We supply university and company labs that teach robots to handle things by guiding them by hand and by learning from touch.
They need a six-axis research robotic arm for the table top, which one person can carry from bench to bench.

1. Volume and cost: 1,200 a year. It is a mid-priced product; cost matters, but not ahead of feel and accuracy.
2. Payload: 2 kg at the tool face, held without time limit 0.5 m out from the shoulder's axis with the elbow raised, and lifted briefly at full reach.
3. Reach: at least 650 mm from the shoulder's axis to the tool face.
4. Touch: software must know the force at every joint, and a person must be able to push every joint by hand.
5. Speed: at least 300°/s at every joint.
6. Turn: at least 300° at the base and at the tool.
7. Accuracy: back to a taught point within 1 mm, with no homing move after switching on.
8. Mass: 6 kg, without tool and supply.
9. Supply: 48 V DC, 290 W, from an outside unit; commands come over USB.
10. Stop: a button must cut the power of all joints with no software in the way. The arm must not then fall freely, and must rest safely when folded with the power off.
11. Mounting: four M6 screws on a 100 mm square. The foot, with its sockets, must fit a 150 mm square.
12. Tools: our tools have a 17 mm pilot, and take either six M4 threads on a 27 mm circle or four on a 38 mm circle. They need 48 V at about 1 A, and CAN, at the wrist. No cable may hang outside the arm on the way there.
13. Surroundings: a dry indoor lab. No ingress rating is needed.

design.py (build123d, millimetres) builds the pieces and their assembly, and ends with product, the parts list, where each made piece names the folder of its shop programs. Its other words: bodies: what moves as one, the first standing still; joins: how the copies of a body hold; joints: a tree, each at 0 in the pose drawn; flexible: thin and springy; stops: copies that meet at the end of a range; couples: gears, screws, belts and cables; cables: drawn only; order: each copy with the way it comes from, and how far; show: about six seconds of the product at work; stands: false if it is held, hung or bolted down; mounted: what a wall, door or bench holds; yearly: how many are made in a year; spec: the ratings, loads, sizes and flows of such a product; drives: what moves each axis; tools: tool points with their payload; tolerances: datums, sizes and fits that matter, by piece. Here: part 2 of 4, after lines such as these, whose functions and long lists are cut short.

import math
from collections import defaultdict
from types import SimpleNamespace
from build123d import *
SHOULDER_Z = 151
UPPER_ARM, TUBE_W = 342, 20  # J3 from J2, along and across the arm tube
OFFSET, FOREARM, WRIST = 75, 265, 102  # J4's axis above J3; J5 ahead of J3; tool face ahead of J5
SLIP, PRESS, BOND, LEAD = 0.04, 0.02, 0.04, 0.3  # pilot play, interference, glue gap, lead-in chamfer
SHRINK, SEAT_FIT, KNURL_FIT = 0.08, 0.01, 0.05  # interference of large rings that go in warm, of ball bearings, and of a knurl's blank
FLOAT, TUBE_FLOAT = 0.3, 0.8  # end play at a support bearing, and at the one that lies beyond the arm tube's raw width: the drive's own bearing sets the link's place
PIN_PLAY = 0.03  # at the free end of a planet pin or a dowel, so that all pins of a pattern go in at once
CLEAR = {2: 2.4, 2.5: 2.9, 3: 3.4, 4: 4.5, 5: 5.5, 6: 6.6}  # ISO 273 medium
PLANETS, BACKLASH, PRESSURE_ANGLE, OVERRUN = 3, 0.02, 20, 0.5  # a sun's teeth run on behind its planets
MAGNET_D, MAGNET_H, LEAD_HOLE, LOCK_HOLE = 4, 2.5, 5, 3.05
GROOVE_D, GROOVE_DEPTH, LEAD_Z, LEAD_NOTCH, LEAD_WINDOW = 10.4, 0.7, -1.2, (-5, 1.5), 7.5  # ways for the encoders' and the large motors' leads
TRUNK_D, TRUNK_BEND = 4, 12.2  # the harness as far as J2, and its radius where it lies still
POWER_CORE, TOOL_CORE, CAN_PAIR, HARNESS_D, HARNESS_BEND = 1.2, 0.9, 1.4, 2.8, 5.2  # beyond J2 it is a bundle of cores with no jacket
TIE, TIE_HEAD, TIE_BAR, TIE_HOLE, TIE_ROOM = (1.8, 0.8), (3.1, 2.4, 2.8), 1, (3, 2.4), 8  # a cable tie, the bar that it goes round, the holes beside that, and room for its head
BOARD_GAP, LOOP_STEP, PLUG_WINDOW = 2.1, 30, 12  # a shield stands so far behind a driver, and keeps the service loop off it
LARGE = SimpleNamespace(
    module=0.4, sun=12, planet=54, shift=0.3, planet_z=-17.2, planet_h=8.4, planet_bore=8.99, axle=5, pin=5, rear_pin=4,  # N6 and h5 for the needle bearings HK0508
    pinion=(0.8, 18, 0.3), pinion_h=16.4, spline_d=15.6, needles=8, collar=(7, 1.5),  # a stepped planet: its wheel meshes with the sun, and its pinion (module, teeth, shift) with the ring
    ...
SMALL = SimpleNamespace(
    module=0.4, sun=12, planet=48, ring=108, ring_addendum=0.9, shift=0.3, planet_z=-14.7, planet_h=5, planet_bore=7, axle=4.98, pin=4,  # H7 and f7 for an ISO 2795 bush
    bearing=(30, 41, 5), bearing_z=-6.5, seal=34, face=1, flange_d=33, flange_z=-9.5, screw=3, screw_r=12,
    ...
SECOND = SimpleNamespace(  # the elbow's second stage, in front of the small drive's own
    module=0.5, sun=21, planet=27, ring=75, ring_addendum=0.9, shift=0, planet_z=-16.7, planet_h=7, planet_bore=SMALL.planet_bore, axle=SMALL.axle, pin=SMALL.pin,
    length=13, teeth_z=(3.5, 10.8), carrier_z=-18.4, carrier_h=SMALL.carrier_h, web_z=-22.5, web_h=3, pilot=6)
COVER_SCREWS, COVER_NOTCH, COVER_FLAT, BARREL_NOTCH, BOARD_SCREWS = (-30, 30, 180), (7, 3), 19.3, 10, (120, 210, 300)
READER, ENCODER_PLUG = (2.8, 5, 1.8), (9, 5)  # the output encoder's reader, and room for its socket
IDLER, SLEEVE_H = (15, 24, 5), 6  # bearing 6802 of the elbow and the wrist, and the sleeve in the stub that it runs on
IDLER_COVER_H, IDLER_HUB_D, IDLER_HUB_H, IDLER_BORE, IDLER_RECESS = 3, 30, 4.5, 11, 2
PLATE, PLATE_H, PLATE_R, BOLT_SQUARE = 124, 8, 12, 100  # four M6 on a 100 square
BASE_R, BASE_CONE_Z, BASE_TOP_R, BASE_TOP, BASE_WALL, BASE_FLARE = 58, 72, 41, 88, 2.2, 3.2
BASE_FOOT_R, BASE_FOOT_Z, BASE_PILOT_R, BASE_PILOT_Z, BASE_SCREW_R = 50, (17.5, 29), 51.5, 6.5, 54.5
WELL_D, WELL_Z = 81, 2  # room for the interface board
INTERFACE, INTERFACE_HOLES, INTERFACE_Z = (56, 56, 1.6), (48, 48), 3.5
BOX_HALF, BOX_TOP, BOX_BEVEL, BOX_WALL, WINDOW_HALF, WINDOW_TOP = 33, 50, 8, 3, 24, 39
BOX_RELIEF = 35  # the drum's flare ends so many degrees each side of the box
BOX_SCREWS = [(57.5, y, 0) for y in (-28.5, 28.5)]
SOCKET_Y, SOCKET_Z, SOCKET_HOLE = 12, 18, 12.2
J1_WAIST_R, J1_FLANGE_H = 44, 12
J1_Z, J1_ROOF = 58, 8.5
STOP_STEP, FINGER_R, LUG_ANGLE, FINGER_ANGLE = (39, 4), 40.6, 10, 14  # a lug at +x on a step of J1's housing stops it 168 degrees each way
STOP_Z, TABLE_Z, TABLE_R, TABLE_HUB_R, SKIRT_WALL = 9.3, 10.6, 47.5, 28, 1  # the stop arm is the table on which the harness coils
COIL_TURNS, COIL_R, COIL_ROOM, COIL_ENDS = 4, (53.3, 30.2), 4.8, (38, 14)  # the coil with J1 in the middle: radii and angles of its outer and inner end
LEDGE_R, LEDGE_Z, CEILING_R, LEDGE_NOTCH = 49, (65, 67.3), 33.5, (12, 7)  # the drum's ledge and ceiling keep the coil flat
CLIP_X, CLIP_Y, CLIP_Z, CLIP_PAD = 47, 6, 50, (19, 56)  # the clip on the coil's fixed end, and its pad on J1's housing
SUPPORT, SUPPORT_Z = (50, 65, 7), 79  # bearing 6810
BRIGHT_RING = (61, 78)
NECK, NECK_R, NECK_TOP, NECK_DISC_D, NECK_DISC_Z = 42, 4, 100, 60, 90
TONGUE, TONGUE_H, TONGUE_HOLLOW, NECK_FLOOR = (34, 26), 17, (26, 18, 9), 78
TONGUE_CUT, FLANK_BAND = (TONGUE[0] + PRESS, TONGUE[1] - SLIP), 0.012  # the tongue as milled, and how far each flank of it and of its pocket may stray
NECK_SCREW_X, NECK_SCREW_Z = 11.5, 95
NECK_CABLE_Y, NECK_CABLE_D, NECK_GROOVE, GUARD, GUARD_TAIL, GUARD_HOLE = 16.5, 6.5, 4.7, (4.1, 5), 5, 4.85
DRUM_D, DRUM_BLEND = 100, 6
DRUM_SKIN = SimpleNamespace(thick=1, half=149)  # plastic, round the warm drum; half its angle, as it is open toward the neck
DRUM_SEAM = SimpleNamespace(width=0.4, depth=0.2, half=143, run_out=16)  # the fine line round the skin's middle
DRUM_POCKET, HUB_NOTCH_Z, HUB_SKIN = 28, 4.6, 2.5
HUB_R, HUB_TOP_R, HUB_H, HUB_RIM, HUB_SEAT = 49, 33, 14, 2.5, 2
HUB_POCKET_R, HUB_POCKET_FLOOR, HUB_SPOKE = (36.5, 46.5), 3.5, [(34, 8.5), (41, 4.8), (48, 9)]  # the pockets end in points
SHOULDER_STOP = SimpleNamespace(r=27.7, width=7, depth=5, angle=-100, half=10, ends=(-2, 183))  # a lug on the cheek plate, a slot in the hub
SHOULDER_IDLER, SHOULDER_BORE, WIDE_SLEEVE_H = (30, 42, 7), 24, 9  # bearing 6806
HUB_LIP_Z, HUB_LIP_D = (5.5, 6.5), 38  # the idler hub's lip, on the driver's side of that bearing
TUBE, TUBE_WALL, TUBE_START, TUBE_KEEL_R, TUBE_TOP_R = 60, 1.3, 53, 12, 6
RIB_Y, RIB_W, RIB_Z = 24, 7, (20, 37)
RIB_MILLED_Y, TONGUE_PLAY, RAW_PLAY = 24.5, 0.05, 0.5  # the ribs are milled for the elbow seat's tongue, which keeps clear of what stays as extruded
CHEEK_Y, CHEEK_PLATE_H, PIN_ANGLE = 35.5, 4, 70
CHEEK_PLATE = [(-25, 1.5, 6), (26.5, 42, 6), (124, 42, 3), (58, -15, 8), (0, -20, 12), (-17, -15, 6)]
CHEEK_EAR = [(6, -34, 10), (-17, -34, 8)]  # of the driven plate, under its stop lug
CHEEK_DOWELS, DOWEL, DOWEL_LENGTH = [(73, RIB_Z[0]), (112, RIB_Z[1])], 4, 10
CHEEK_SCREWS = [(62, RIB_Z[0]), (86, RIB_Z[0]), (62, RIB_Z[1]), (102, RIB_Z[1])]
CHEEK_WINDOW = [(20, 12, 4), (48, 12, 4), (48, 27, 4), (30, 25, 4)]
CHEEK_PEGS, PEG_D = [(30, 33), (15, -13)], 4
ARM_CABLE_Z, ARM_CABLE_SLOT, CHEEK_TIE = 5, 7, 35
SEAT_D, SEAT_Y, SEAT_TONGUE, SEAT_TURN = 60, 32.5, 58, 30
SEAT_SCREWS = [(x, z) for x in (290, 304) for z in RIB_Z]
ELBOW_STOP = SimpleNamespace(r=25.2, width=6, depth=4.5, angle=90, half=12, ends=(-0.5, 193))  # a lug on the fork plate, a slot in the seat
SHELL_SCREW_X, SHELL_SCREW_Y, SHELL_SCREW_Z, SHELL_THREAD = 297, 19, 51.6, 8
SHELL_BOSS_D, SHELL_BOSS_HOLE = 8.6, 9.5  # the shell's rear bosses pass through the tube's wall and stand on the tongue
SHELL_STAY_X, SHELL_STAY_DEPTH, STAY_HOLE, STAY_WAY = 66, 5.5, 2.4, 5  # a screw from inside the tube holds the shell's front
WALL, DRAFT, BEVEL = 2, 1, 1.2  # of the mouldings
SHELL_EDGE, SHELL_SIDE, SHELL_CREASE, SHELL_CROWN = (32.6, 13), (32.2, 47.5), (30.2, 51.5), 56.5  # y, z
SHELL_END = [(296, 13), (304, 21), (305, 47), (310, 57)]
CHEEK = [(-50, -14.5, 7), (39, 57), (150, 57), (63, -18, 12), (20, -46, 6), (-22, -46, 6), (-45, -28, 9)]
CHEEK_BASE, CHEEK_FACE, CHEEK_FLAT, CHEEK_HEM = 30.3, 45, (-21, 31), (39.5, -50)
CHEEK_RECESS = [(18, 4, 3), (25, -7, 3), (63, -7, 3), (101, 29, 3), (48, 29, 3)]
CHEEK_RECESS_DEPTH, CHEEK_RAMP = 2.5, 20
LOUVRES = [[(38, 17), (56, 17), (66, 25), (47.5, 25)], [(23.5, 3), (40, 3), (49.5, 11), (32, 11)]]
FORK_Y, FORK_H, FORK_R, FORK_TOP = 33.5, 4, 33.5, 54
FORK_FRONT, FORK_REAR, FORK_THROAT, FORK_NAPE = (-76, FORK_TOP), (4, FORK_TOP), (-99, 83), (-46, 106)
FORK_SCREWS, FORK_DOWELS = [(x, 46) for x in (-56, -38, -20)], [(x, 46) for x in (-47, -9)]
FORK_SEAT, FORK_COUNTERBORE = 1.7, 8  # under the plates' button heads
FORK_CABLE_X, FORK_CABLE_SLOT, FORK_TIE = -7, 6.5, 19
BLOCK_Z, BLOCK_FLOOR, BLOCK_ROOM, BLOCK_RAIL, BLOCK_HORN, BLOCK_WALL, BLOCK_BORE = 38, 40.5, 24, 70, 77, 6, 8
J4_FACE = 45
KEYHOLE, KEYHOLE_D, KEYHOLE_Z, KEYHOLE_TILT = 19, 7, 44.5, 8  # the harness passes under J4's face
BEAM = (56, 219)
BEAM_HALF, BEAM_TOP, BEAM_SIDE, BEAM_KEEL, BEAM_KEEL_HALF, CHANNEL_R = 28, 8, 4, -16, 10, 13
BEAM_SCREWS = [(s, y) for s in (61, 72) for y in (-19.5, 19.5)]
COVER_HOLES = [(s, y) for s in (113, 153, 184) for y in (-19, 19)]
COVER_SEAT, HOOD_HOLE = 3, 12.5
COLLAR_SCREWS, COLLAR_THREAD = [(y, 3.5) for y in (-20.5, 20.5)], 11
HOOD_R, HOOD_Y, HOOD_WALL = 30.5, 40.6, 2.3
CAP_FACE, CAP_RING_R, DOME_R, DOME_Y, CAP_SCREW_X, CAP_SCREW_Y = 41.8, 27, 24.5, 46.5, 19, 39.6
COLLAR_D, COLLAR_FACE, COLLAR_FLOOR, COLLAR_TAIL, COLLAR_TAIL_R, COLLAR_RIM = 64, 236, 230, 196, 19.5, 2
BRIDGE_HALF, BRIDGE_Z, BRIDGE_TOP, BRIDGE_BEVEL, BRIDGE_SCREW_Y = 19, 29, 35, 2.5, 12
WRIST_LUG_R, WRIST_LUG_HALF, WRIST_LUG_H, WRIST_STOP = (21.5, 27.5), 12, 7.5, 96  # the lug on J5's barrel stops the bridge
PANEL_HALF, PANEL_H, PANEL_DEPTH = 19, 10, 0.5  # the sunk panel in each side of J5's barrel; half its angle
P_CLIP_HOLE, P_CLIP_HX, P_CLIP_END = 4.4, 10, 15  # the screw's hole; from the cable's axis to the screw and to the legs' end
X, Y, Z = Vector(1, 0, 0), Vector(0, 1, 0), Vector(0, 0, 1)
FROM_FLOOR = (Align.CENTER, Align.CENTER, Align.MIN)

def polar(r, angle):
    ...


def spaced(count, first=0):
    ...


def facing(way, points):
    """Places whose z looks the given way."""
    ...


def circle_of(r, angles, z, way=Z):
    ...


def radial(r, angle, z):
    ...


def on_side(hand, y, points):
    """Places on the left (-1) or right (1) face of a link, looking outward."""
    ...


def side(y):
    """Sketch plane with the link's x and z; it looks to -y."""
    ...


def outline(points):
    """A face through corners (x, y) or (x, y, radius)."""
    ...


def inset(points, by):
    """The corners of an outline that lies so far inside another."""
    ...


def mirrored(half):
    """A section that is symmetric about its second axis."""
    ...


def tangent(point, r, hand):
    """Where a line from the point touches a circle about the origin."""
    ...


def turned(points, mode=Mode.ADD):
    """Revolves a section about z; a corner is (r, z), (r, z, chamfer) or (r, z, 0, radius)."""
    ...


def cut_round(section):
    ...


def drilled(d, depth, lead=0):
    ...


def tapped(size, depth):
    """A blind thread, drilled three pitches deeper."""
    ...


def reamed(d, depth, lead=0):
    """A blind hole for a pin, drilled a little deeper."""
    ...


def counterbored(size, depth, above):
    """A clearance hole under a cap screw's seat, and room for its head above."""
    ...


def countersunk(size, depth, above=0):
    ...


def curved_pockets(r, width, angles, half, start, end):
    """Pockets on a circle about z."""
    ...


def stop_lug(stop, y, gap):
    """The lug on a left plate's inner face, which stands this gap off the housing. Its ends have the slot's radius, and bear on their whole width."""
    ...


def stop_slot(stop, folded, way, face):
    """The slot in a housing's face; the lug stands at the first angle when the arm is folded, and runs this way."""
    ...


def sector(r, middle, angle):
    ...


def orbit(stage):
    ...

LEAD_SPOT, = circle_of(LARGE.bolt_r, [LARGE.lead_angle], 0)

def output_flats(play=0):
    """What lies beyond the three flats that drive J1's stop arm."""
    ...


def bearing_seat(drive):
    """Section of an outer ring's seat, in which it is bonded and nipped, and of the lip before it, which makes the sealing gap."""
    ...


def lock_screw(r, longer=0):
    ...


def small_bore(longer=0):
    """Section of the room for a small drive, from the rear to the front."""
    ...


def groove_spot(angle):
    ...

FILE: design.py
def encoder_groove(angle, longer=0):
    """The encoder's lead is bonded into it before the gears go in, and so passes behind the ring gears and clear of the rotor."""
    with Locations((*groove_spot(angle), SMALL.bearing_z)):
        drilled(GROOVE_D, SMALL.length + longer + SMALL.bearing_z)


def side_screws(x):
    return facing(X, [(x, y, SMALL.side_screw_z) for y in (-SMALL.side_screw_y, SMALL.side_screw_y)])


def barrel():
    r = SMALL.d / 2
    with BuildPart() as housing:
        turned([(r, 0, 0.5), (r, -SMALL.length), (SMALL.cup_d / 2, -SMALL.length, LEAD), *small_bore()])
        encoder_groove(0)
        with Locations((r, 0, -SMALL.length)):  # way for the harness
            Box(8, BARREL_NOTCH, BARREL_NOTCH, align=FROM_FLOOR, mode=Mode.SUBTRACT)
        with Locations(lock_screw(r)):
            drilled(LOCK_HOLE, 3)
    return housing.part


def make_small_housing():
    """The barrel of J4 and J6."""
    with BuildPart() as housing:
        add(barrel())
        with Locations(circle_of(SMALL.bolt_r, spaced(SMALL.bolts), 0)):
            drilled(3, -SMALL.bearing_z)
    return housing.part


def make_j5_housing():
    with BuildPart() as housing:
        add(barrel())
        with Locations(side_screws(SMALL.d / 2)):
            tapped(3, 6.9)
        with BuildSketch():
            Circle(WRIST_LUG_R[1])
            Circle(WRIST_LUG_R[0], mode=Mode.SUBTRACT)
            Rectangle(SMALL.d, 2 * WRIST_LUG_HALF, align=(Align.MIN, Align.CENTER), mode=Mode.INTERSECT)
            for hand in (-1, 1):  # the bridge's side lies here at the stop
                with PolarLocations(BRIDGE_HALF, 1, hand * (WRIST_STOP - 90)):
                    Rectangle(SMALL.d, SMALL.d, align=(Align.MAX, Align.CENTER), mode=Mode.SUBTRACT)
        extrude(amount=WRIST_LUG_H)
        curved_pockets(SMALL.d / 2 - PANEL_DEPTH + 1.6, 3.2, (-90, 90), PANEL_HALF, -SMALL.length, PANEL_H - SMALL.length)
    return housing.part


def cover_spots(thick):
    return circle_of(SMALL.bolt_r, COVER_SCREWS, -thick, -Z)


def cover_holes(thick):
    with Locations(cover_spots(thick)):
        countersunk(2.5, thick)
    with Locations((SMALL.d / 2, 0, -thick)):  # way for the harness
        Box(2 * COVER_NOTCH[1], COVER_NOTCH[0], thick, align=FROM_FLOOR, mode=Mode.SUBTRACT)


def make_end_cover():
    r, pilot = SMALL.d / 2, (SMALL.cup_bore - SLIP) / 2
    with BuildPart() as cover:
        turned([(0, -SMALL.cover_h), (r, -SMALL.cover_h, 1), (r, 0), (pilot, 0), (pilot, 0.8, LEAD), (pilot - 1, 0.8), (pilot - 1, -0.5), (0, -0.5)])
        cover_holes(SMALL.cover_h)
        with Locations((COVER_FLAT, 0, 0)):  # the pilot is open where the harness crosses it
            Box(r, 2 * r, 1, align=(Align.MIN, Align.CENTER, Align.MIN), mode=Mode.SUBTRACT)
    return cover.part


def make_idler_cover():
    """The outer ring of the idler plate's bearing slides into its seat, and is bonded there."""
    r, pilot, hub, seat = SMALL.d / 2, (SMALL.cup_bore - SLIP) / 2, IDLER_HUB_D / 2, (IDLER[1] + BOND / 2) / 2
    end = -IDLER_COVER_H - IDLER_HUB_H
    with BuildPart() as cover:
        turned([(seat, end, LEAD), (hub, end, LEAD), (hub, -IDLER_COVER_H), (r, -IDLER_COVER_H, 0.5), (r, 0), (pilot, 0), (pilot, 0.8, LEAD), (pilot - 1, 0.8),
                (pilot - 1, -IDLER_RECESS), (seat - 1.5, -IDLER_RECESS), (seat - 1.5, end + IDLER[2]), (seat, end + IDLER[2])])
        cover_holes(IDLER_COVER_H)
    return cover.part


def driver_board(drive):
    with BuildPart() as board:
        with BuildSketch():
            Circle(drive.board_d / 2)
            with Locations([polar(drive.board_screw_r, a) for a in BOARD_SCREWS]):
                Circle(drive.board_screw / 2 + 0.1, mode=Mode.SUBTRACT)
        extrude(amount=drive.board_h)
    return board.part


def make_large_driver():
    reach, angle = LARGE.motor_pads
    with BuildPart() as board:
        add(driver_board(LARGE))
        with Locations(Rot(Z=angle)), Locations([(reach, k * LARGE.pad_pitch, LARGE.board_h) for k in (-1, 0, 1)]):  # for the motor's leads
            drilled(LARGE.pad_hole, LARGE.board_h)
    return board.part


def make_small_driver():
    return driver_board(SMALL)


def board_back(drive):
    return drive.board_z - drive.board_h


def shield_face(drive):
    """The smooth side of a board's shield, on which the service loop slides."""
    return board_back(drive) - BOARD_GAP - TIE_BAR


def shield_screws(drive):
    return circle_of(drive.board_screw_r, BOARD_SCREWS, board_back(drive) - TIE_BAR, -Z)


def shield_tie(drive):
    """Place of the tie on a service loop's fixed end; its head looks outward."""
    return Rot(Z=drive.sockets[1][1] + drive.tie_angle) * Plane(origin=(drive.loop_r[0], 0, shield_face(drive)), x_dir=Y, z_dir=-Z).location


def head_wells(drive):
    """The wells in a shield's bosses, open to the rim, in which the screws' heads lie under its face."""
    with BuildSketch(Plane.XY.offset(board_back(drive) - TIE_BAR)) as wells:
        for angle in BOARD_SCREWS:
            SlotArc(Edge.make_line(polar(drive.board_screw_r, angle), polar(drive.board_screw_r + 1.5, angle)), 2 * drive.board_screw + 0.1)
    return extrude(wells.sketch, BOARD_GAP, dir=-Z, mode=Mode.PRIVATE)


def board_shield(drive):
    """Stands on the driver's screws, between its parts and the service loop, and has the slits for that loop's tie. Every plug can be reached through it."""
    r, face, ((outer, _), (inner, angle)) = drive.board_d / 2 - 0.3, shield_face(drive), drive.sockets
    with BuildPart() as shield:
        with BuildSketch(Plane.XY.offset(face)):
            Circle(r)
            with Locations((outer, 0)):
                RectangleRounded(r, drive.notch, 1, align=(Align.MIN, Align.CENTER), mode=Mode.SUBTRACT)
            with PolarLocations(inner + 0.5, 1, angle):
                RectangleRounded(PLUG_WINDOW + 0.5, PLUG_WINDOW, 1.5, align=(Align.MAX, Align.CENTER), mode=Mode.SUBTRACT)
            with PolarLocations(drive.encoder_socket[0] - ENCODER_PLUG[1], 1, drive.encoder_socket[1]):
                RectangleRounded(r, ENCODER_PLUG[0], 0.5, align=(Align.MIN, Align.CENTER), mode=Mode.SUBTRACT)
            with PolarLocations(drive.loop_r[0], 1, angle + drive.tie_angle), GridLocations(HARNESS_D + TIE[1] + 0.2, 0, 2, 1):
                Rectangle(TIE[1] + 0.3, TIE[0] + 0.6, mode=Mode.SUBTRACT)
        extrude(amount=TIE_BAR)
        with BuildSketch(Plane.XY.offset(face)):
            with Locations([polar(drive.board_screw_r, a) for a in BOARD_SCREWS]):
                Circle(drive.board_screw + 1)
            Circle(r, mode=Mode.INTERSECT)
        extrude(amount=BOARD_GAP + TIE_BAR)
        add(head_wells(drive), mode=Mode.SUBTRACT)
        with Locations(shield_screws(drive)):
            drilled(CLEAR[drive.board_screw], TIE_BAR)
    return shield.part


def make_large_board_shield():
    return board_shield(LARGE)


def make_small_board_shield():
    return board_shield(SMALL)


# ---- Base ----
BASE_SCREWS = circle_of(BASE_SCREW_R, spaced(4, 45), 0, -Z)
STAND_SCREWS = circle_of(LARGE.bolt_r, spaced(LARGE.bolts)[1:], 3.3, -Z)
BETWEEN_SCREWS = spaced(LARGE.bolts, 30)[1:5]
FLUTE_SPOT = polar(LARGE.bolt_r + (GROOVE_D - LEAD_HOLE) / 2, LARGE.lead_angle)
LEAD_WINDOW_SPOT, = radial(J1_WAIST_R, LARGE.lead_angle, LEAD_Z)
COIL_FLOOR = J1_Z + TABLE_Z
CLIP_SPOT = Plane(origin=(CLIP_X, CLIP_Y, CLIP_Z), x_dir=-Y, z_dir=X).location
CLIP_THREAD = Pos(0, 0, -J1_Z) * CLIP_SPOT * Pos(P_CLIP_HX, 0, 0)
COIL_GROOVE = [(LEDGE_R, COIL_FLOOR), (BASE_R - BASE_WALL, COIL_FLOOR), (BASE_R - BASE_WALL, BASE_CONE_Z - 0.8), (BASE_R - 2 * BASE_WALL, COIL_FLOOR + COIL_ROOM)]
BASE_HOLLOW = [(BASE_FOOT_R, BASE_FOOT_Z[0]), (BASE_R - BASE_WALL, BASE_FOOT_Z[1]), (BASE_R - BASE_WALL, LEDGE_Z[0]), (LEDGE_R, LEDGE_Z[1])]
INTERFACE_SPOTS = [(x * INTERFACE_HOLES[0] / 2, y * INTERFACE_HOLES[1] / 2) for x in (-1, 1) for y in (-1, 1)]


def make_base_plate():
    with BuildPart() as plate:
        with BuildSketch():
            RectangleRounded(PLATE, PLATE, PLATE_R)
        extrude(amount=PLATE_H)
        chamfer(plate.edges().group_by(Axis.Z)[-1], 0.8)
        with Locations((0, 0, PLATE_H)):
            drilled(2 * BASE_PILOT_R, PLATE_H - BASE_PILOT_Z)
            drilled(WELL_D, PLATE_H - INTERFACE_Z)
            drilled(WELL_D - 1, PLATE_H - WELL_Z)
            with GridLocations(BOLT_SQUARE, BOLT_SQUARE, 2, 2):
                drilled(CLEAR[6], PLATE_H, LEAD)
        with Locations([(*p, WELL_Z) for p in INTERFACE_SPOTS]):
            Cylinder(3, INTERFACE_Z - WELL_Z, align=FROM_FLOOR)
        with Locations([(*p, INTERFACE_Z) for p in INTERFACE_SPOTS]):
            drilled(2.5, INTERFACE_Z)
        with Locations(BASE_SCREWS, facing(-Z, BOX_SCREWS)):
            countersunk(3, PLATE_H)
        with Locations(STAND_SCREWS):
            counterbored(3, PLATE_H, 4)
    return plate.part


def make_base_drum():
    pilot, seat, top = BASE_PILOT_R - SLIP / 2, (SUPPORT[1] + BOND / 2) / 2, SUPPORT_Z + SUPPORT[2]
    with BuildPart() as drum:
        turned([(BASE_FOOT_R, BASE_PILOT_Z + 0.3), (pilot, BASE_PILOT_Z + 0.3, LEAD), (pilot, PLATE_H), (BASE_R + BASE_FLARE, PLATE_H), (BASE_R + BASE_FLARE, PLATE_H + 0.4),
                (BASE_R, PLATE_H + 0.4, 0, BASE_FLARE - 0.1), (BASE_R, BASE_CONE_Z, 0, 2), (BASE_TOP_R, BASE_TOP, 0, 1.5), (BRIGHT_RING[1] / 2, BASE_TOP), (BRIGHT_RING[1] / 2, top),
                (seat, top, LEAD), (seat, SUPPORT_Z), (seat - 2, SUPPORT_Z), (seat - 2, SUPPORT_Z - 1.5), (CEILING_R, SUPPORT_Z - 1.5), (CEILING_R, COIL_FLOOR + COIL_ROOM, 0.5),
                *reversed(COIL_GROOVE), *reversed(BASE_HOLLOW)])
        curved_pockets(BASE_R - BASE_WALL - 6.3, 12.4, LEDGE_NOTCH[:1], LEDGE_NOTCH[1], LEDGE_Z[0], COIL_FLOOR)  # the harness comes up through the ledge
        with Locations(circle_of(BASE_SCREW_R, spaced(4, 45), PLATE_H, -Z)):
            tapped(3, 7)
        curved_pockets(BASE_FOOT_R - 1, 12, spaced(4)[1:], 31, BASE_PILOT_Z, BASE_FOOT_Z[1])
        curved_pockets(BASE_R + BASE_FLARE + 0.05, 2 * BASE_FLARE, [0], BOX_RELIEF, PLATE_H, PLATE_H + BASE_FLARE + 0.4)  # the drum goes down behind the box
        with BuildSketch(Plane.YZ.offset(40)):  # window for the sockets
            RectangleRounded(2 * WINDOW_HALF, 2 * WINDOW_TOP, 6)
        extrude(amount=25, mode=Mode.SUBTRACT)
    return drum.part


def make_connector_box():
    with BuildPart() as box:
        with BuildSketch(Plane.YZ.offset(PLATE / 2)):
            add(outline(mirrored([(BOX_HALF, PLATE_H), (BOX_HALF, BOX_TOP - BOX_BEVEL, 3), (BOX_HALF - BOX_BEVEL, BOX_TOP, 3)])))
        extrude(amount=-13)
        Cylinder(BASE_R + 0.1, BOX_TOP, align=FROM_FLOOR, mode=Mode.SUBTRACT)
        with BuildSketch(Plane.YZ.offset(PLATE / 2 - BOX_WALL)):
            RectangleRounded(2 * WINDOW_HALF, 2 * WINDOW_TOP, 6)
        extrude(amount=-13, mode=Mode.SUBTRACT)
        with BuildSketch(Plane.YZ.offset(PLATE / 2)):
            with Locations([(y, SOCKET_Z) for y in (-SOCKET_Y, SOCKET_Y)]):
                Circle(SOCKET_HOLE / 2)
        extrude(amount=-BOX_WALL, mode=Mode.SUBTRACT)
        with Locations(facing(-Z, [(x, y, PLATE_H) for x, y, _ in BOX_SCREWS])):
            tapped(3, 7)
    return box.part


def make_bright_ring():
    bore, r = BRIGHT_RING[0] / 2, (BRIGHT_RING[1] + SHRINK) / 2
    recess, depth = SUPPORT[1] / 2 + 0.5, 2 * FLOAT  # clears the support bearing's outer ring, wherever the neck puts it
    with BuildPart() as ring:
        turned([(bore, depth), (recess, depth), (recess, 0), (r, 0, LEAD), (r, 2.5), (bore, 2.5, LEAD)])
    return ring.part


def large_front_bore(top):
    """Section of the seats for the stator seat's flange and the output bearing, from the rear to the front."""
    seat = bearing_seat(LARGE)
    return [(LARGE.seat_flange_d / 2, LARGE.bearing_z), *seat, (seat[-1][0], top)]


def lead_notch(start, end):
    """Where J2's leads cross from the stator to their hole, well over the rotor's rim."""
    with BuildSketch(Plane.XY.offset(start)) as notch:
        SlotArc(Edge.make_line(polar(LARGE.seat_screw_r, LARGE.lead_angle), LEAD_SPOT.position), LEAD_HOLE)
    extrude(notch.sketch, end - start, dir=Z, mode=Mode.SUBTRACT)


def make_j1_housing():
    r, flange, pad = LARGE.plate_d / 2, LARGE.plate_z + J1_FLANGE_H, CLIP_PAD[1] - J1_Z
    with BuildPart() as housing:
        turned([(STOP_STEP[0], J1_ROOF), STOP_STEP, (J1_WAIST_R, STOP_STEP[1]), (J1_WAIST_R, flange), (r, flange), (r, LARGE.plate_z, LEAD), (LARGE.bore / 2, LARGE.plate_z, LEAD),
                (LARGE.bore / 2, -2), (LARGE.seat_flange_d / 2, -2, LEAD), *large_front_bore(J1_ROOF)])
        with Locations(circle_of(LARGE.seat_screw_r, spaced(LARGE.bolts), J1_ROOF)):
            drilled(3, J1_ROOF - LARGE.bearing_z)
        with Locations(circle_of(LARGE.bolt_r, spaced(LARGE.bolts)[1:], LARGE.plate_z, -Z)):
            tapped(3, 9)
        with BuildSketch(Plane.XY.offset(STOP_STEP[1])) as lug:  # the lug that the stop arm's finger meets
            add(sector(J1_WAIST_R, 0, LUG_ANGLE))
            Circle(STOP_STEP[0])
            fillet(lug.vertices().filter_by(lambda v: 0 < v.X < STOP_STEP[0] and abs(v.Y) > 1), 1.6)
            Circle(STOP_STEP[0] - 1, mode=Mode.SUBTRACT)
        extrude(amount=J1_ROOF - STOP_STEP[1])
        with BuildSketch(Plane.XY.offset(flange)):  # the pad for the clip; its flanks run out into the waist
            add(outline([(0, 0), tangent((CLIP_X, -CLIP_PAD[0] / 2), J1_WAIST_R, -1), (CLIP_X, -CLIP_PAD[0] / 2), (CLIP_X, CLIP_PAD[0] / 2), tangent((CLIP_X, CLIP_PAD[0] / 2), J1_WAIST_R, 1)]))
            Circle(LARGE.bore / 2 + 1, mode=Mode.SUBTRACT)
        extrude(amount=pad - flange)
        with Locations(CLIP_THREAD):
            drilled(4, CLIP_X - LARGE.bore / 2 + 1)
        curved_pockets(J1_WAIST_R + 6.2, 12, BETWEEN_SCREWS, 18, LARGE.plate_z, flange)
        with Locations((*FLUTE_SPOT, J1_ROOF)):  # the leads run down outside, with a wall between them and the rotor
            drilled(GROOVE_D, J1_ROOF - LARGE.plate_z)
        with Locations(LEAD_WINDOW_SPOT):
            drilled(LEAD_WINDOW, J1_WAIST_R - LARGE.seat_flange_d / 2 + 2)
    return housing.part


def make_stop_arm():
    """The harness coils on its table and round its hub. The finger in its skirt keeps a hand from winding J1 on until that tears. The neck clamps it on the presser ring."""
    inside, hem, top = TABLE_R - SKIRT_WALL, STOP_STEP[1] + 0.5, LARGE.face
    with BuildPart() as arm:
        turned([(0, hem), (TABLE_R, hem), (TABLE_R, TABLE_Z, LEAD), (TABLE_HUB_R, TABLE_Z), (TABLE_HUB_R, top, 0.5), (0, top)])
        with BuildSketch(Plane.XY.offset(hem)) as track:  # the lug runs here, from one side of the finger to the other
            Circle(inside)
            add(sector(TABLE_R, 180, FINGER_ANGLE), mode=Mode.SUBTRACT)
            Circle(FINGER_R)
            fillet(track.vertices().filter_by(lambda v: v.X < -FINGER_R), 2.1)
        extrude(amount=STOP_Z - hem, mode=Mode.SUBTRACT)
        with BuildSketch(Plane.XY.offset(STOP_Z)) as hole:
            Circle(LARGE.bearing[0] / 2 + 0.5)
            add(output_flats(0.05), mode=Mode.SUBTRACT)
            fillet(hole.vertices().filter_by(lambda v: abs(v.Y) > 1), 5.2)
        extrude(amount=top - STOP_Z, mode=Mode.SUBTRACT)
    return arm.part


def window_sector(reach):
    """The opening at +x in a ring that stands on a large drive's rear plate."""
    return outline([(0, 0), polar(reach, -LARGE.window), (reach * 1.5, 0), polar(reach, LARGE.window)])


def make_j1_stand():
    """Its pilots put J1 on the axis of the drum's bearing."""
    r, bore, h, pilot = LARGE.plate_d / 2, LARGE.bore / 2, J1_Z + LARGE.plate_z - LARGE.plate_h - BASE_PILOT_Z, (WELL_D - SLIP) / 2
    with BuildPart() as stand:
        turned([(pilot - 1.4, -2.5), (pilot, -2.5, LEAD), (pilot, 0), (r, 0), (r, h, LEAD), (bore, h, LEAD), (bore, 1.5), (pilot - 1.4, 1.5)])
        with Locations(circle_of(LARGE.bolt_r, spaced(LARGE.bolts)[1:], h)):
            drilled(CLEAR[3], h)
        extrude(Plane.XY.offset(2) * window_sector(r + 5), h, mode=Mode.SUBTRACT)
        curved_pockets(r + 1.5, 12, BETWEEN_SCREWS, 18, 2, h)
    return stand.part


def make_interface_board():
    with BuildPart() as board:
        with BuildSketch():
            RectangleRounded(*INTERFACE[:2], 3)
            with Locations(INTERFACE_SPOTS):
                Circle(1.35, mode=Mode.SUBTRACT)
        extrude(amount=INTERFACE[2])
    return board.part


# ---- Shoulder ----
NECK_SCREWS = [at for hand in (-1, 1) for at in on_side(hand, NECK / 2 - 4.2, [(x, NECK_SCREW_Z) for x in (-NECK_SCREW_X, NECK_SCREW_X)])]
NECK_BOLTS = circle_of(LARGE.screw_r, spaced(PLANETS, 60), NECK_FLOOR)

POCKET_FLANKS = [[x, y, NECK_SCREW_Z] for way in (-1, 1) for x, y in ((way * TONGUE[0] / 2, 0), (way * NECK_CABLE_D, TONGUE[1] / 2))] + [[0, -TONGUE[1] / 2, NECK_SCREW_Z]]  # the harness's notch splits one
TONGUE_FLANKS = [[SHOULDER_Z - NECK_SCREW_Z, y, z - LARGE.length / 2] for way in (-1, 1) for y, z in ((way * TONGUE_CUT[0] / 2, 0), (0, way * TONGUE_CUT[1] / 2))]


def make_neck():
    foot, journal, top = J1_Z + LARGE.face, SUPPORT[0] / 2, SUPPORT_Z + SUPPORT[2]
    with BuildPart() as neck:
        turned([(0, foot), (journal, foot, 0.5), (journal, top + FLOAT), (journal + 2, top + FLOAT), (journal + 2, top + 1), (NECK_DISC_D / 2, top + 1), (NECK_DISC_D / 2, NECK_DISC_Z), (0, NECK_DISC_Z)])
        with BuildSketch(Plane.XY.offset(NECK_DISC_Z)):
            RectangleRounded(NECK, NECK, NECK_R)
        extrude(amount=NECK_TOP - NECK_DISC_Z)
        with BuildSketch(Plane.XY.offset(NECK_FLOOR)):
            RectangleRounded(*TONGUE, NECK_R)
            with Locations((0, NECK_CABLE_Y - 4)):
                SlotCenterToCenter(8, NECK_CABLE_D, rotation=90)
        extrude(amount=NECK_TOP - NECK_FLOOR, mode=Mode.SUBTRACT)
        chamfer(neck.faces().sort_by(Axis.Z)[-1].inner_wires()[0].edges(), LEAD)
        for start, end, wide, z in ((TRUNK_BEND, journal, NECK_CABLE_D, foot + NECK_GROOVE), (0, TRUNK_BEND - 2, GUARD[1], top)):  # the harness is clamped under the bearing, and turns upward
            with BuildSketch(Plane.XY.offset(foot)):
                SlotArc(Edge.make_line((start, NECK_CABLE_Y), (end, NECK_CABLE_Y)), wide)
            extrude(amount=z - foot, mode=Mode.SUBTRACT)
        with Locations(circle_of(orbit(LARGE), spaced(PLANETS), foot, -Z)):
            reamed(LARGE.pin, 3.3, LEAD)
        with Locations(NECK_BOLTS):
            drilled(CLEAR[4], NECK_FLOOR - foot)
        with Locations(NECK_SCREWS):
            counterbored(4, 5, 5)
    return neck.part


def make_shoulder_drum():
    """J2's housing. Its tongue is tight in the neck across J2's axis, so that the arm's moment goes through its flanks and not through the screws."""
    sole, middle = SHOULDER_Z - NECK_TOP, -LARGE.length / 2
    with BuildPart() as drum:
        with BuildSketch() as section:
            Circle(DRUM_D / 2)
            Rectangle(sole, NECK, align=(Align.MIN, Align.CENTER))
            fillet(section.vertices().filter_by(lambda v: abs(abs(v.Y) - NECK / 2) < 0.01 and v.X < sole - 1), DRUM_BLEND)
        extrude(amount=-LARGE.length)
        with BuildSketch(Plane.YZ.offset(sole)):
            with Locations((0, middle)):
                RectangleRounded(*TONGUE_CUT, NECK_R + 0.2)
        extrude(amount=TONGUE_H)
        chamfer(drum.edges().group_by(Axis.X)[-1], 1)
        with BuildSketch(Plane.YZ.offset(sole + TONGUE_H)):
            with Locations((0, middle)):
                RectangleRounded(*TONGUE_HOLLOW[:2], 5.5)
        extrude(amount=-TONGUE_HOLLOW[2], mode=Mode.SUBTRACT)
        with Locations((0, 0, 0)):
            drilled(LARGE.bore, LARGE.length, LEAD)
        with Locations(facing(-Z, [(0, 0, -LARGE.length)])):
            drilled(LARGE.plate_d, LARGE.length + LARGE.plate_z, LEAD)
        with Locations(circle_of(LARGE.bolt_r, spaced(LARGE.bolts), 0), circle_of(LARGE.bolt_r, spaced(LARGE.bolts)[1:], LARGE.plate_z, -Z)):
            tapped(3, 9)
        for way in (1, -1):
            with Locations(facing(Z * way, [(SHOULDER_Z - NECK_SCREW_Z, y, middle + way * TONGUE[1] / 2) for y in (-NECK_SCREW_X, NECK_SCREW_X)])):
                tapped(4, 9.5)
        with Locations(facing(X, [(sole, 0, middle - NECK_CABLE_Y)])):
            drilled(GUARD_HOLE, 6)
        with Locations(LEAD_SPOT):
            drilled(LEAD_HOLE, -LARGE.plate_z)
        lead_notch(LEAD_NOTCH[0], 0)
        curved_pockets(LARGE.bolt_r + 0.8, 5.2, spaced(LARGE.bolts, LARGE.lead_angle)[1:], 20, 0, -DRUM_POCKET)
    return drum.part


def make_drum_skin():
    """A strip of sheet, bent warm and bonded on, which keeps hands off the drum's warm metal."""
    r, middle = (DRUM_D + BOND) / 2, -LARGE.length / 2
    outside = r + DRUM_SKIN.thick
    with BuildPart() as skin:
        with BuildSketch():
            Circle(outside)
            Circle(r, mode=Mode.SUBTRACT)
            add(sector(DRUM_D, 0, 360 - 2 * DRUM_SKIN.half), mode=Mode.SUBTRACT)
        extrude(amount=-LARGE.length)
        curved_pockets(outside - DRUM_SEAM.depth + DRUM_SEAM.run_out, 2 * DRUM_SEAM.run_out, [180], DRUM_SEAM.half, middle - DRUM_SEAM.width / 2, middle + DRUM_SEAM.width / 2)
    return skin.part


def hub_cone():
    return [(HUB_TOP_R, HUB_H, 0, 1), (HUB_R, HUB_RIM, 0, 1), (HUB_R, 0)]


def hub_pockets():
    with BuildSketch(Plane.XY.offset(HUB_POCKET_FLOOR)) as pockets:
        Circle(HUB_POCKET_R[1])
        Circle(HUB_POCKET_R[0], mode=Mode.SUBTRACT)
        with PolarLocations(0, LARGE.bolts):
            add(outline(HUB_SPOKE + [(x, -y) for x, y in reversed(HUB_SPOKE)]), mode=Mode.SUBTRACT)
        fillet(pockets.vertices(), 2.6)
    extrude(pockets.sketch, HUB_H, dir=Z, mode=Mode.SUBTRACT)


def make_drive_hub():
    pilot = (LARGE.bore - SLIP) / 2
    with BuildPart() as hub:
        turned([*hub_cone(), (pilot, 0), (pilot, -2, LEAD), (LARGE.seat_flange_d / 2, -2, LEAD), *large_front_bore(HUB_H)])
        hub_pockets()
        with Locations(circle_of(LARGE.bolt_r, spaced(LARGE.bolts), HUB_SEAT)):
            counterbored(3, HUB_SEAT, HUB_H)
        with Locations(circle_of(LARGE.seat_screw_r, spaced(LARGE.bolts), LARGE.bearing_z, -Z)):
            tapped(3, 6)
        lead_notch(-2, LEAD_NOTCH[1])
        stop_slot(SHOULDER_STOP, SHOULDER_STOP.angle + 90, 1, HUB_H)
    return hub.part


def make_idler_hub():
    """Its spigot clamps the rear plate; it covers the driver. The outer ring of the cheek plate's bearing slides into its seat, and is bonded there, clear of the lip."""
    spigot, end, seat = (LARGE.plate_d - SLIP) / 2, -(LARGE.length + LARGE.plate_z - LARGE.plate_h), (SHOULDER_IDLER[1] + BOND / 2) / 2
    (inner, floor), lip, room = HUB_LIP_Z, HUB_LIP_D / 2, HUB_POCKET_R[0] - 1.5
    with BuildPart() as hub:
        turned([*hub_cone()[:2], (HUB_R, 0.1), (spigot, 0.1), (spigot, end, LEAD), (LARGE.bore / 2, end, LEAD), (LARGE.bore / 2, 1.5), (room, 1.5), (room, inner),
                (lip, inner, LEAD), (lip, floor), (seat, floor), (seat, HUB_H, LEAD)])
        hub_pockets()
        with Locations(circle_of(LARGE.bolt_r, spaced(LARGE.bolts)[1:], HUB_SEAT)):
            counterbored(3, HUB_SEAT - end, HUB_H)
        curved_pockets(28.5, 9, spaced(LARGE.bolts, 30), 18, inner, HUB_H - HUB_SKIN)
        extrude(Plane.XY.offset(0.1) * window_sector(HUB_R + 5), end - 1, mode=Mode.SUBTRACT)
        with Locations((*polar(LARGE.bore / 2 - 1, -LARGE.lead_angle), 1.5)):  # the motor's leads turn here
            drilled(12, 1.5)
        with BuildSketch():  # the harness passes under a spoke
            with Locations((room, 0)):
                SlotOverall(17, NECK_CABLE_D)
        extrude(amount=HUB_NOTCH_Z, mode=Mode.SUBTRACT)
    return hub.part


# ---- Upper arm ----
CHEEK_OUT = CHEEK_Y + CHEEK_PLATE_H
CHEEK_BOLTS = on_side(-1, CHEEK_OUT, [polar(LARGE.screw_r, a) for a in spaced(PLANETS, PIN_ANGLE + 60)])
SHELL_SCREWS = facing(Z, [(SHELL_SCREW_X, y, SHELL_SCREW_Z) for y in (-SHELL_SCREW_Y, SHELL_SCREW_Y)])
CHEEK_SEAT = CHEEK_OUT - 4.2  # under the heads of the plates' screws
TUBE_TOP, TUBE_KEEL = TUBE_W + TUBE / 2, TUBE_W - TUBE / 2
TUBE_END, RIB_MILLED_X, TONGUE_Y = UPPER_ARM - 14, UPPER_ARM - SEAT_TONGUE - 1, RIB_MILLED_Y - TONGUE_PLAY
STAY_SEAT, STAY_ENTRY = facing(-Z, [(SHELL_STAY_X, 0, z) for z in (TUBE_TOP - TUBE_WALL, TUBE_KEEL)])


def tube_section():
    """Extruded section: y across, z up; the ribs take the screws."""
    outer = mirrored([(TUBE / 2, TUBE_KEEL, TUBE_KEEL_R), (TUBE / 2, TUBE_TOP, TUBE_TOP_R)])
    y = TUBE / 2 - TUBE_WALL
    ribs = [p for z in RIB_Z for p in ((y, z - RIB_W / 2 - 1, 0.8), (RIB_Y, z - RIB_W / 2, 0.8), (RIB_Y, z + RIB_W / 2, 0.8), (y, z + RIB_W / 2 + 1, 0.8))]
    inner = mirrored([(y, TUBE_KEEL + TUBE_WALL, TUBE_KEEL_R - TUBE_WALL), *ribs, (y, TUBE_TOP - TUBE_WALL, TUBE_TOP_R - TUBE_WALL)])
    return outline(outer) - outline(inner)


def make_arm_tube():
    with BuildPart() as tube:
        extrude(Plane.YZ.offset(TUBE_START) * tube_section(), TUBE_END - TUBE_START, dir=X)
        with Locations(on_side(1, TUBE / 2, [(UPPER_ARM, TUBE_W)])):
            drilled(SEAT_D + 0.2, TUBE)
        with BuildSketch(Plane.YZ.offset(TUBE_END)):
            with Locations((0, sum(RIB_Z) / 2)):
                Rectangle(2 * RIB_MILLED_Y, RIB_Z[1] - RIB_Z[0] + RIB_W + 2)
        extrude(amount=RIB_MILLED_X - TUBE_END, mode=Mode.SUBTRACT)
        for hand in (-1, 1):
            with Locations(on_side(hand, TUBE / 2, CHEEK_SCREWS)):
                drilled(4, TUBE / 2 - RIB_Y + 1)
            with Locations(on_side(hand, TUBE / 2, SEAT_SCREWS)):
                countersunk(4, TUBE / 2 - RIB_Y + 1)
        with Locations(on_side(-1, TUBE / 2, CHEEK_DOWELS)):
            drilled(DOWEL + PIN_PLAY, TUBE / 2 - RIB_Y + 1, LEAD)
        with Locations(SHELL_SCREWS):
            drilled(SHELL_BOSS_HOLE, SHELL_SCREW_Z - TUBE_TOP + TUBE_WALL + 0.5)
        with Locations(STAY_SEAT):
            drilled(STAY_HOLE, TUBE_WALL)
        with Locations(STAY_ENTRY):  # for that screw and its driver
            drilled(STAY_WAY, TUBE_WALL)
        with BuildSketch(side(TUBE / 2)):  # the harness comes in here
            with Locations((TUBE_START + 6, ARM_CABLE_Z + 1)):
                SlotCenterToCenter(24, ARM_CABLE_SLOT)
        extrude(amount=TUBE_WALL + 1, mode=Mode.SUBTRACT)
    return tube.part


def cheek_plate(hand, corners):
    """The driven plate is dowelled to the tube; the idler plate takes its place from its bearing, and is then screwed tight."""
    with BuildPart() as plate:
        extrude(side(hand * CHEEK_Y) * outline(corners), CHEEK_PLATE_H, dir=Y * hand)
        with BuildSketch(side(hand * CHEEK_Y)):
            add(outline(corners))
            with Locations((TUBE_START + 2, RIB_Z[0] - 8)):
                Rectangle(UPPER_ARM, TUBE, align=Align.MIN, mode=Mode.INTERSECT)
        extrude(amount=CHEEK_Y - TUBE / 2, dir=Y * -hand)
        extrude(side(hand * CHEEK_Y) * outline(CHEEK_WINDOW), CHEEK_PLATE_H, dir=Y * hand, mode=Mode.SUBTRACT)
        with Locations(on_side(hand, CHEEK_SEAT, CHEEK_SCREWS)):
            counterbored(4, CHEEK_SEAT - TUBE / 2, CHEEK_OUT - CHEEK_SEAT)
        with Locations(on_side(hand, CHEEK_OUT, CHEEK_PEGS)):
            drilled(PEG_D + 0.2, CHEEK_PLATE_H, LEAD)
        with Locations(on_side(hand, CHEEK_OUT, [(0, 0)])):
            drilled(3, CHEEK_PLATE_H)
    return plate.part


def make_drive_cheek_plate():
    with BuildPart() as plate:
        add(cheek_plate(-1, CHEEK_PLATE[:-2] + CHEEK_EAR))
        stop_lug(SHOULDER_STOP, -CHEEK_Y, CHEEK_Y - LARGE.length / 2 - HUB_H)
        with Locations(on_side(1, -TUBE / 2, CHEEK_DOWELS)):
            reamed(DOWEL - PRESS, DOWEL_LENGTH / 2, LEAD)
        with Locations(CHEEK_BOLTS):
            countersunk(4, CHEEK_PLATE_H)
        with Locations(on_side(1, -CHEEK_Y, [polar(orbit(LARGE), a) for a in spaced(PLANETS, PIN_ANGLE)])):
            drilled(LARGE.pin, CHEEK_PLATE_H, LEAD)
    return plate.part


def idler_stub(bearing, bore, shoulder, through=0, play=FLOAT):
    """A hollow stub axle that stands on z = 0; its bore goes on so far into the plate."""
    r, top = bearing[0] / 2, shoulder + bearing[2]
    add(Solid.make_cylinder(r + 1.2, shoulder - play))
    add(Solid.revolve(Plane.XZ * outline([(0, 0), (r, 0), (r, top - LEAD), (r - LEAD, top), (0, top)]), 360, Axis.Z))
    cut_round([(bore / 2, top), (bore / 2, -through)])


def along(line, start, end):
    return Edge.make_line(line.position_at(start, PositionMode.LENGTH), line.position_at(end, PositionMode.LENGTH))


def slot_tie(line, y, reach):
    """A tie's place on the floor of an idler plate's slot."""
    spot, way = line.position_at(reach, PositionMode.LENGTH), line % 0
    return Plane(origin=(spot.X, y + TIE_BAR, spot.Y), x_dir=(way.X, 0, way.Y), z_dir=Y).location


def tie_holes(tie):
    with Locations([tie * Pos(0, hand * TIE_HOLE[1], 0) for hand in (-1, 1)]):
        drilled(TIE_HOLE[0], TIE_BAR)


def harness_slot(line, inner, outer, openings, tie):
    """A slot in an idler plate's outer face. The harness is tied to its floor, which is open where it comes in and goes out."""
    for way, y in ((line, inner + TIE_BAR), *((along(line, *ends), inner - 2) for ends in openings)):
        with BuildSketch(side(y)) as slot:
            SlotArc(way, TIE_ROOM)
        extrude(slot.sketch, outer - y, dir=Y, mode=Mode.SUBTRACT)
    tie_holes(tie)


CHEEK_WAY = Edge.make_line((7, 0), (TUBE_START + 7, ARM_CABLE_Z))
CHEEK_TIE_SPOT = slot_tie(CHEEK_WAY, CHEEK_Y, CHEEK_TIE)


def make_idler_cheek_plate():
    with BuildPart() as plate:
        add(cheek_plate(1, CHEEK_PLATE))
        with Locations(facing(-Y, [(0, CHEEK_Y, 0)])):
            idler_stub(SHOULDER_IDLER, SHOULDER_BORE, CHEEK_Y - LARGE.length / 2 - HUB_LIP_Z[1] - SHOULDER_IDLER[2], play=TUBE_FLOAT)
        harness_slot(CHEEK_WAY, CHEEK_Y, CHEEK_OUT, [(0, 0.5), (CHEEK_WAY.length - 8, CHEEK_WAY.length)], CHEEK_TIE_SPOT)
    return plate.part


ELBOW_DRIVE = Plane(origin=(UPPER_ARM, -SEAT_Y, TUBE_W), x_dir=-X, z_dir=-Y).location  # in the upper arm
SEAT_TOP = TUBE / 2 - TUBE_WALL - RAW_PLAY
SEAT_SHELL_HOLES = [ELBOW_DRIVE.inverse() * at * Pos(0, 0, TUBE_W + SEAT_TOP - SHELL_SCREW_Z) for at in SHELL_SCREWS]
SEAT_LOCK = [Rot(Z=SEAT_TURN) * at for at in lock_screw(SEAT_D / 2, SECOND.length)]


def make_elbow_seat():
    """J3's housing, with the tongue that goes into the tube."""
    r, end, mouth, inward = SEAT_D / 2, -2 * SEAT_Y, -SMALL.length - SECOND.length, ELBOW_DRIVE.inverse()
    top, keel = SEAT_TOP, 5
    with BuildPart() as seat:
        turned([(0, 0), (r, 0), (r, end), (0, end)])
        with BuildSketch(Plane.XY.offset(TONGUE_Y - SEAT_Y)) as tongue:
            add(outline([(0, -top), (SEAT_TONGUE, -top, 1.5), (SEAT_TONGUE, keel, 1.5), (0, keel)]))
            Circle(r)
            fillet(tongue.vertices().filter_by(lambda v: 1 < v.X < r and abs(math.hypot(v.X, v.Y) - r) < 0.01), 8.5)
        extrude(amount=-2 * TONGUE_Y)
        for hand in (-1, 1):  # lead-ins, for the tube's ribs
            flank = hand * TONGUE_Y - SEAT_Y
            extrude(Plane.XZ * outline([(SEAT_TONGUE, flank - hand * 1.5), (SEAT_TONGUE, flank), (SEAT_TONGUE - 1.5, flank)]), r, both=True, mode=Mode.SUBTRACT)
        turned([(0, end), (SMALL.d / 2 + 0.3, end), (SMALL.d / 2 + 0.3, mouth), (SMALL.cup_d / 2, mouth, LEAD), *small_bore(SECOND.length), (0, 0)], Mode.SUBTRACT)
        encoder_groove(SEAT_TURN, SECOND.length)
        stop_slot(ELBOW_STOP, ELBOW_STOP.angle - 180, -1, 0)
        with BuildSketch(Plane.YZ.offset(SEAT_TONGUE)):
            with Locations((3 - top, -SEAT_Y)):
                RectangleRounded(SEAT_D, 28, 5.5, align=(Align.MIN, Align.CENTER))
        extrude(amount=r + 1 - SEAT_TONGUE, mode=Mode.SUBTRACT)
        with BuildSketch(Plane.XY.offset(mouth + 7)):  # way for the harness
            with Locations((SEAT_TONGUE / 2 + 11, polar(SMALL.bolt_r, SEAT_TURN)[1])):
                Rectangle(SEAT_TONGUE - 16, BARREL_NOTCH)
        extrude(amount=end - mouth - 7, mode=Mode.SUBTRACT)
        with Locations([inward * at for hand in (-1, 1) for at in on_side(hand, RIB_MILLED_Y, SEAT_SCREWS)]):
            drilled(4, 11.5)
        with Locations(SEAT_SHELL_HOLES):
            tapped(3, SHELL_THREAD)
        with Locations(SEAT_LOCK):
            drilled(LOCK_HOLE, 5)
    return seat.part


def shell_section(wall=0):
    """Across the arm shell, shut at the bottom."""
    half = [SHELL_EDGE, SHELL_SIDE, SHELL_CREASE]
    half = inset([(SHELL_EDGE[0] + 0.6, -TUBE), *half, (0, SHELL_CROWN + 4), (0, -TUBE)], wall)[1:4] if wall else half
    foot = (half[0][0] + 0.01 * (half[0][1] - TUBE_KEEL), TUBE_KEEL)
    with BuildSketch() as section:
        with BuildLine():
            Polyline(*[(-y, z) for y, z in (half[2], half[1], foot)], foot, half[1], half[2])
            ThreePointArc(half[2], (0, SHELL_CROWN - wall), (-half[2][0], half[2][1]))
        make_face()
    return section.sketch


def on_line(a, b, z):
    return a[0] + (b[0] - a[0]) * (z - a[1]) / (b[1] - a[1]), z


HOOD_LIP_Z, SHELL_LIP = 46.5, 5  # the shell's lip arches over the shoulder drum
SHELL_STRIP_Z = 49  # lower edge of the shell between the cheeks


def shell_profile():
    """The arm shell from the side, with its lip over the drum."""
    front = inset(CHEEK, 0.1)[:2]
    return [on_line(*front, HOOD_LIP_Z), on_line(*front, SHELL_CROWN + 1), *reversed(SHELL_END), (100, SHELL_EDGE[1]), (100, HOOD_LIP_Z)]


def arm_shell_room():
    """What the core forms under the arm shell."""
    front = inset(CHEEK, WALL + 0.3)[:2]
    with BuildPart() as room:
        extrude(Plane.YZ * shell_section(WALL), UPPER_ARM, dir=X)
        extrude(side(0) * outline([on_line(*front, HOOD_LIP_Z - 20), on_line(*front, SHELL_CROWN), (UPPER_ARM, SHELL_CROWN), (UPPER_ARM, TUBE_KEEL), (0, TUBE_KEEL)]),
                TUBE, both=True, mode=Mode.INTERSECT)
        extrude(Plane.YZ * shell_section(SHELL_LIP), TUBE_START, dir=X)
    return room.part


def make_arm_shell():
    rear = inset(CHEEK, -0.2)[2:4]
    with BuildPart() as shell:
        extrude(Plane.YZ * shell_section(), UPPER_ARM, dir=X)
        extrude(side(0) * outline(shell_profile()), TUBE, both=True, mode=Mode.INTERSECT)
        chamfer(shell.edges().filter_by(GeomType.ELLIPSE).sort_by(Axis.X)[0], BEVEL)
        add(arm_shell_room(), mode=Mode.SUBTRACT)
        for hand in (-1, 1):  # the cheek covers take the place of the side walls
            extrude(side(hand * (SHELL_CREASE[0] - 0.1)) * outline([(0, 0), on_line(*rear, 0), on_line(*rear, TUBE), (0, TUBE)]), 5, dir=Y * hand, mode=Mode.SUBTRACT)
            extrude(side(hand * (SHELL_CREASE[0] - 4)) * outline([(0, 0), on_line(*rear, 0), on_line(*rear, SHELL_STRIP_Z - 2.5), (on_line(*rear, SHELL_STRIP_Z - 2.5)[0] - 0.1, SHELL_STRIP_Z), (0, SHELL_STRIP_Z)]),
                    5, dir=Y * hand, mode=Mode.SUBTRACT)
        with Locations([at * Pos(0, 0, TUBE_W + SEAT_TOP - SHELL_SCREW_Z) for at in SHELL_SCREWS]):
            Cone(SHELL_BOSS_D / 2, SHELL_BOSS_D / 2 + 0.1, 5.2, align=FROM_FLOOR)
        with Locations(SHELL_SCREWS):
            cut_round([(3.3, 6), (3.1, 0), (CLEAR[3] / 2, 0), (CLEAR[3] / 2, -4)])
        with Locations((SHELL_STAY_X, 0, TUBE_TOP)):
            Cone(2.3, 2.4, SHELL_CROWN - TUBE_TOP - WALL / 2, align=FROM_FLOOR)
            Cone(0.9, 0.8, SHELL_STAY_DEPTH, align=FROM_FLOOR, mode=Mode.SUBTRACT)
    return shell.part


def cheek_body(wall=0):
    """The right cheek cover as a solid, or the room inside it."""
    face, base = CHEEK_FACE - wall, CHEEK_BASE - 4
    rise, run = SHELL_CREASE[1] - CHEEK_FLAT[1], CHEEK_FACE - CHEEK_BASE
    radius = (rise**2 + run**2) / (2 * run)
    centre = CHEEK_FACE - radius
    with BuildPart() as body:
        with BuildSketch(Plane.YZ):
            with BuildLine():
                top = (base, CHEEK_FLAT[1] + math.sqrt((radius - wall) ** 2 - (base - centre) ** 2))
                Polyline(top, (base, CHEEK_HEM[1]), (CHEEK_HEM[0] - wall, CHEEK_HEM[1]), (face, CHEEK_FLAT[0]), (face, CHEEK_FLAT[1]))
                TangentArc((face, CHEEK_FLAT[1]), top, tangent=(0, 1))
            make_face()
        extrude(amount=UPPER_ARM, both=True)
        extrude(side(base - 0.5) * outline(inset(CHEEK, wall * 1.1 - 0.2)), -run - 6, taper=3 * DRAFT, mode=Mode.INTERSECT)
        if not wall:
            skin = body.faces().filter_by(lambda f: f.normal_at().Y > 0.3)
            chamfer([e for e in skin.edges() if e.center().Y > base + 0.1 and e.center().Z > CHEEK_FLAT[0] and sum(e in f.edges() for f in skin) == 1], BEVEL)
            split(bisect_by=side(CHEEK_BASE), keep=Keep.BOTTOM)
    return body.part


def cheek_recess(wall=0):
    """The sunk panel with its ramp and louvres, or the bulge behind it."""
    floor, front = CHEEK_FACE - CHEEK_RECESS_DEPTH - wall, Vector(CHEEK_RECESS[0][0], 0, CHEEK_RECESS[0][1])
    edge = (Vector(CHEEK_RECESS[-1][0], 0, CHEEK_RECESS[-1][1]) - front).normalized()
    down = Y.cross(edge) * CHEEK_RAMP - Y * CHEEK_RECESS_DEPTH
    with BuildPart() as recess:
        extrude(side(floor) * outline(inset(CHEEK_RECESS, 1 - wall)), -CHEEK_RECESS_DEPTH - 0.5, taper=-20)
        split(bisect_by=Plane(front + Y * (CHEEK_FACE - wall - 0.1), z_dir=edge.cross(down) * math.copysign(1, edge.cross(down).Y)))
        if not wall:
            for louvre in LOUVRES:
                extrude(side(floor + 0.9) * outline(louvre), -CHEEK_RECESS_DEPTH, taper=-15)
    return recess.part


def cheek_relief():
    """Where the cover's rim stands back from the shoulder's hub."""
    with BuildPart() as relief:
        extrude(side(CHEEK_BASE - 1) * outline([(-70, -70), (80, -70), (50, 0), (16, 50), (-70, 50)]), CHEEK_BASE - 1 - CHEEK_Y - 0.3, taper=35)
    return relief.part


def cheek_cover():
    with BuildPart() as cover:
        add(cheek_body())
        add(cheek_body(WALL + 0.2).cut(cheek_recess(WALL)), mode=Mode.SUBTRACT)
        add(cheek_recess(), mode=Mode.SUBTRACT)
        add(cheek_relief(), mode=Mode.SUBTRACT)
        with Locations(on_side(1, CHEEK_OUT, [(0, 0)])):
            Cone(4, 4.6, CHEEK_FACE - CHEEK_OUT - 1, align=FROM_FLOOR)
        with Locations(on_side(1, CHEEK_Y + 1, CHEEK_PEGS)):
            Cone(PEG_D / 2 - 0.1, PEG_D / 2, CHEEK_FACE - CHEEK_Y - 2.5, align=FROM_FLOOR)
            Cone(PEG_D / 4, PEG_D / 4 - 0.1, CHEEK_FACE - CHEEK_Y - 2 * WALL, align=FROM_FLOOR, mode=Mode.SUBTRACT)
        with Locations(on_side(1, CHEEK_FACE - 1.2, [(0, 0)])):
            countersunk(3, 6, 2)
    return cover.part


def make_right_cheek_cover():
    return cheek_cover()


def make_left_cheek_cover():
    with BuildPart() as cover:
        add(cheek_cover())
        mirror(about=Plane.XZ, mode=Mode.REPLACE)
    return cover.part


# ---- Forearm ----
FORK_OUT = FORK_Y + FORK_H
ROLL = Plane(origin=(0, 0, OFFSET), x_dir=-Z, z_dir=-X).location  # along J4's axis, in the forearm
FORK_BOLTS = on_side(-1, FORK_OUT, [polar(SMALL.screw_r, a) for a in spaced(PLANETS, 150)])
FORK_WAY = Edge.make_line((0, 0), (FORK_CABLE_X, BLOCK_Z + 4))  # of the harness
FORK_TIE_SPOT = slot_tie(FORK_WAY, FORK_Y, FORK_TIE)
CAP_SCREWS = [(-CAP_SCREW_X, 0), (CAP_SCREW_X, 0)]
BEAM_BOLTS = facing(Z, [(-s, y, OFFSET + BEAM_TOP) for s, y in BEAM_SCREWS])
HOOD_SCREWS = facing(-Z, [(-s, y, OFFSET + COVER_SEAT) for s, y in COVER_HOLES])
COLLAR_BOLTS = facing(Z, [(-z, y, COLLAR_FLOOR - 4.5) for y, z in COLLAR_SCREWS])
BEAM_END_HOLES = facing(-X, [(-BEAM[1], y, OFFSET + z) for y, z in COLLAR_SCREWS])
KEYHOLE_WAY = Pos(-J4_FACE, 0, KEYHOLE_Z) * Rot(Y=90 - KEYHOLE_TILT) * Pos(0, 0, 1)
J4_SCREWS = circle_of(SMALL.bolt_r, spaced(SMALL.bolts)[2:5], J4_FACE + BLOCK_WALL)


def round_the_elbow(r, corners):
    """An outline that runs round J3 and on through the corners, from the front to the rear."""
    front, rear = tangent(corners[0], r, 1), tangent(corners[-1], r, -1)
    with BuildSketch() as face:
        Circle(r)
        add(outline([front, *corners, rear]))
    return face.sketch


def fork_plate(hand):
    """As at the shoulder, only the driven plate is dowelled."""
    with BuildPart() as plate:
        extrude(side(hand * FORK_Y) * round_the_elbow(FORK_R - 0.8, [(FORK_FRONT[0] + 1, FORK_TOP), (FORK_REAR[0] - 1, FORK_TOP)]), FORK_H, dir=Y * hand)
        with Locations(on_side(hand, FORK_OUT, FORK_SCREWS)):
            drilled(FORK_COUNTERBORE, FORK_H - FORK_SEAT)
            drilled(CLEAR[4], FORK_H)
        with Locations(on_side(hand, FORK_OUT, CAP_SCREWS)):
            drilled(2.5, FORK_H)
    return plate.part


def make_drive_fork_plate():
    with BuildPart() as plate:
        add(fork_plate(-1))
        stop_lug(ELBOW_STOP, -FORK_Y, FORK_Y - SEAT_Y)
        with Locations(FORK_BOLTS):
            countersunk(3, FORK_H)
        with Locations(on_side(1, -FORK_Y, [polar(orbit(SMALL), a) for a in spaced(PLANETS, 90)])):
            drilled(SMALL.pin, FORK_H, LEAD)
        with Locations(on_side(1, -FORK_Y, FORK_DOWELS)):
            drilled(DOWEL + PIN_PLAY, FORK_H, LEAD)
    return plate.part


def make_idler_fork_plate():
    with BuildPart() as plate:
        add(fork_plate(1))
        with Locations(facing(-Y, [(0, FORK_Y, 0)])):
            idler_stub(IDLER, IDLER_BORE, 0.5, FORK_H)
        harness_slot(FORK_WAY, FORK_Y, FORK_OUT, [(FORK_WAY.length - 3, FORK_WAY.length)], FORK_TIE_SPOT)
    return plate.part


def hood_section(wall=0):
    """Across the forearm shell: round over the beam, flaring to the fork, with draft below."""
    r, knee = HOOD_R - wall, (HOOD_Y - wall * 1.02, FORK_TOP - OFFSET - wall * 0.2)
    foot = -FORK_R - 1 - OFFSET
    with BuildSketch() as section:
        with Locations((0, OFFSET)):
            Circle(r)
            add(outline(mirrored([(knee[0] + 0.01 * (knee[1] - foot), foot), (*knee, 20 - wall), tangent(knee, r, 1)])))
    return section.sketch


def beam_outline(play=0):
    """The beam's outside, about J4's axis."""
    return inset(mirrored([(BEAM_KEEL_HALF, BEAM_KEEL, 6.5), (BEAM_HALF, BEAM_SIDE, 2), (BEAM_HALF - 1.5, BEAM_TOP, 1)]), -play)


def beam_bed():
    """What the block and the collar leave free for the beam."""
    keel, flank = beam_outline(0.02)[:2]
    return outline(mirrored([keel, on_line(keel, flank, 2 * BEAM_TOP), (on_line(keel, flank, 2 * BEAM_TOP)[0], HOOD_R + 5)]))


def beam_section():
    with BuildSketch() as section:
        add(outline(beam_outline()))
        with Locations((0, CHANNEL_R)):
            SlotCenterToCenter(2 * CHANNEL_R, 2 * CHANNEL_R, rotation=90, mode=Mode.SUBTRACT)
    return section.sketch
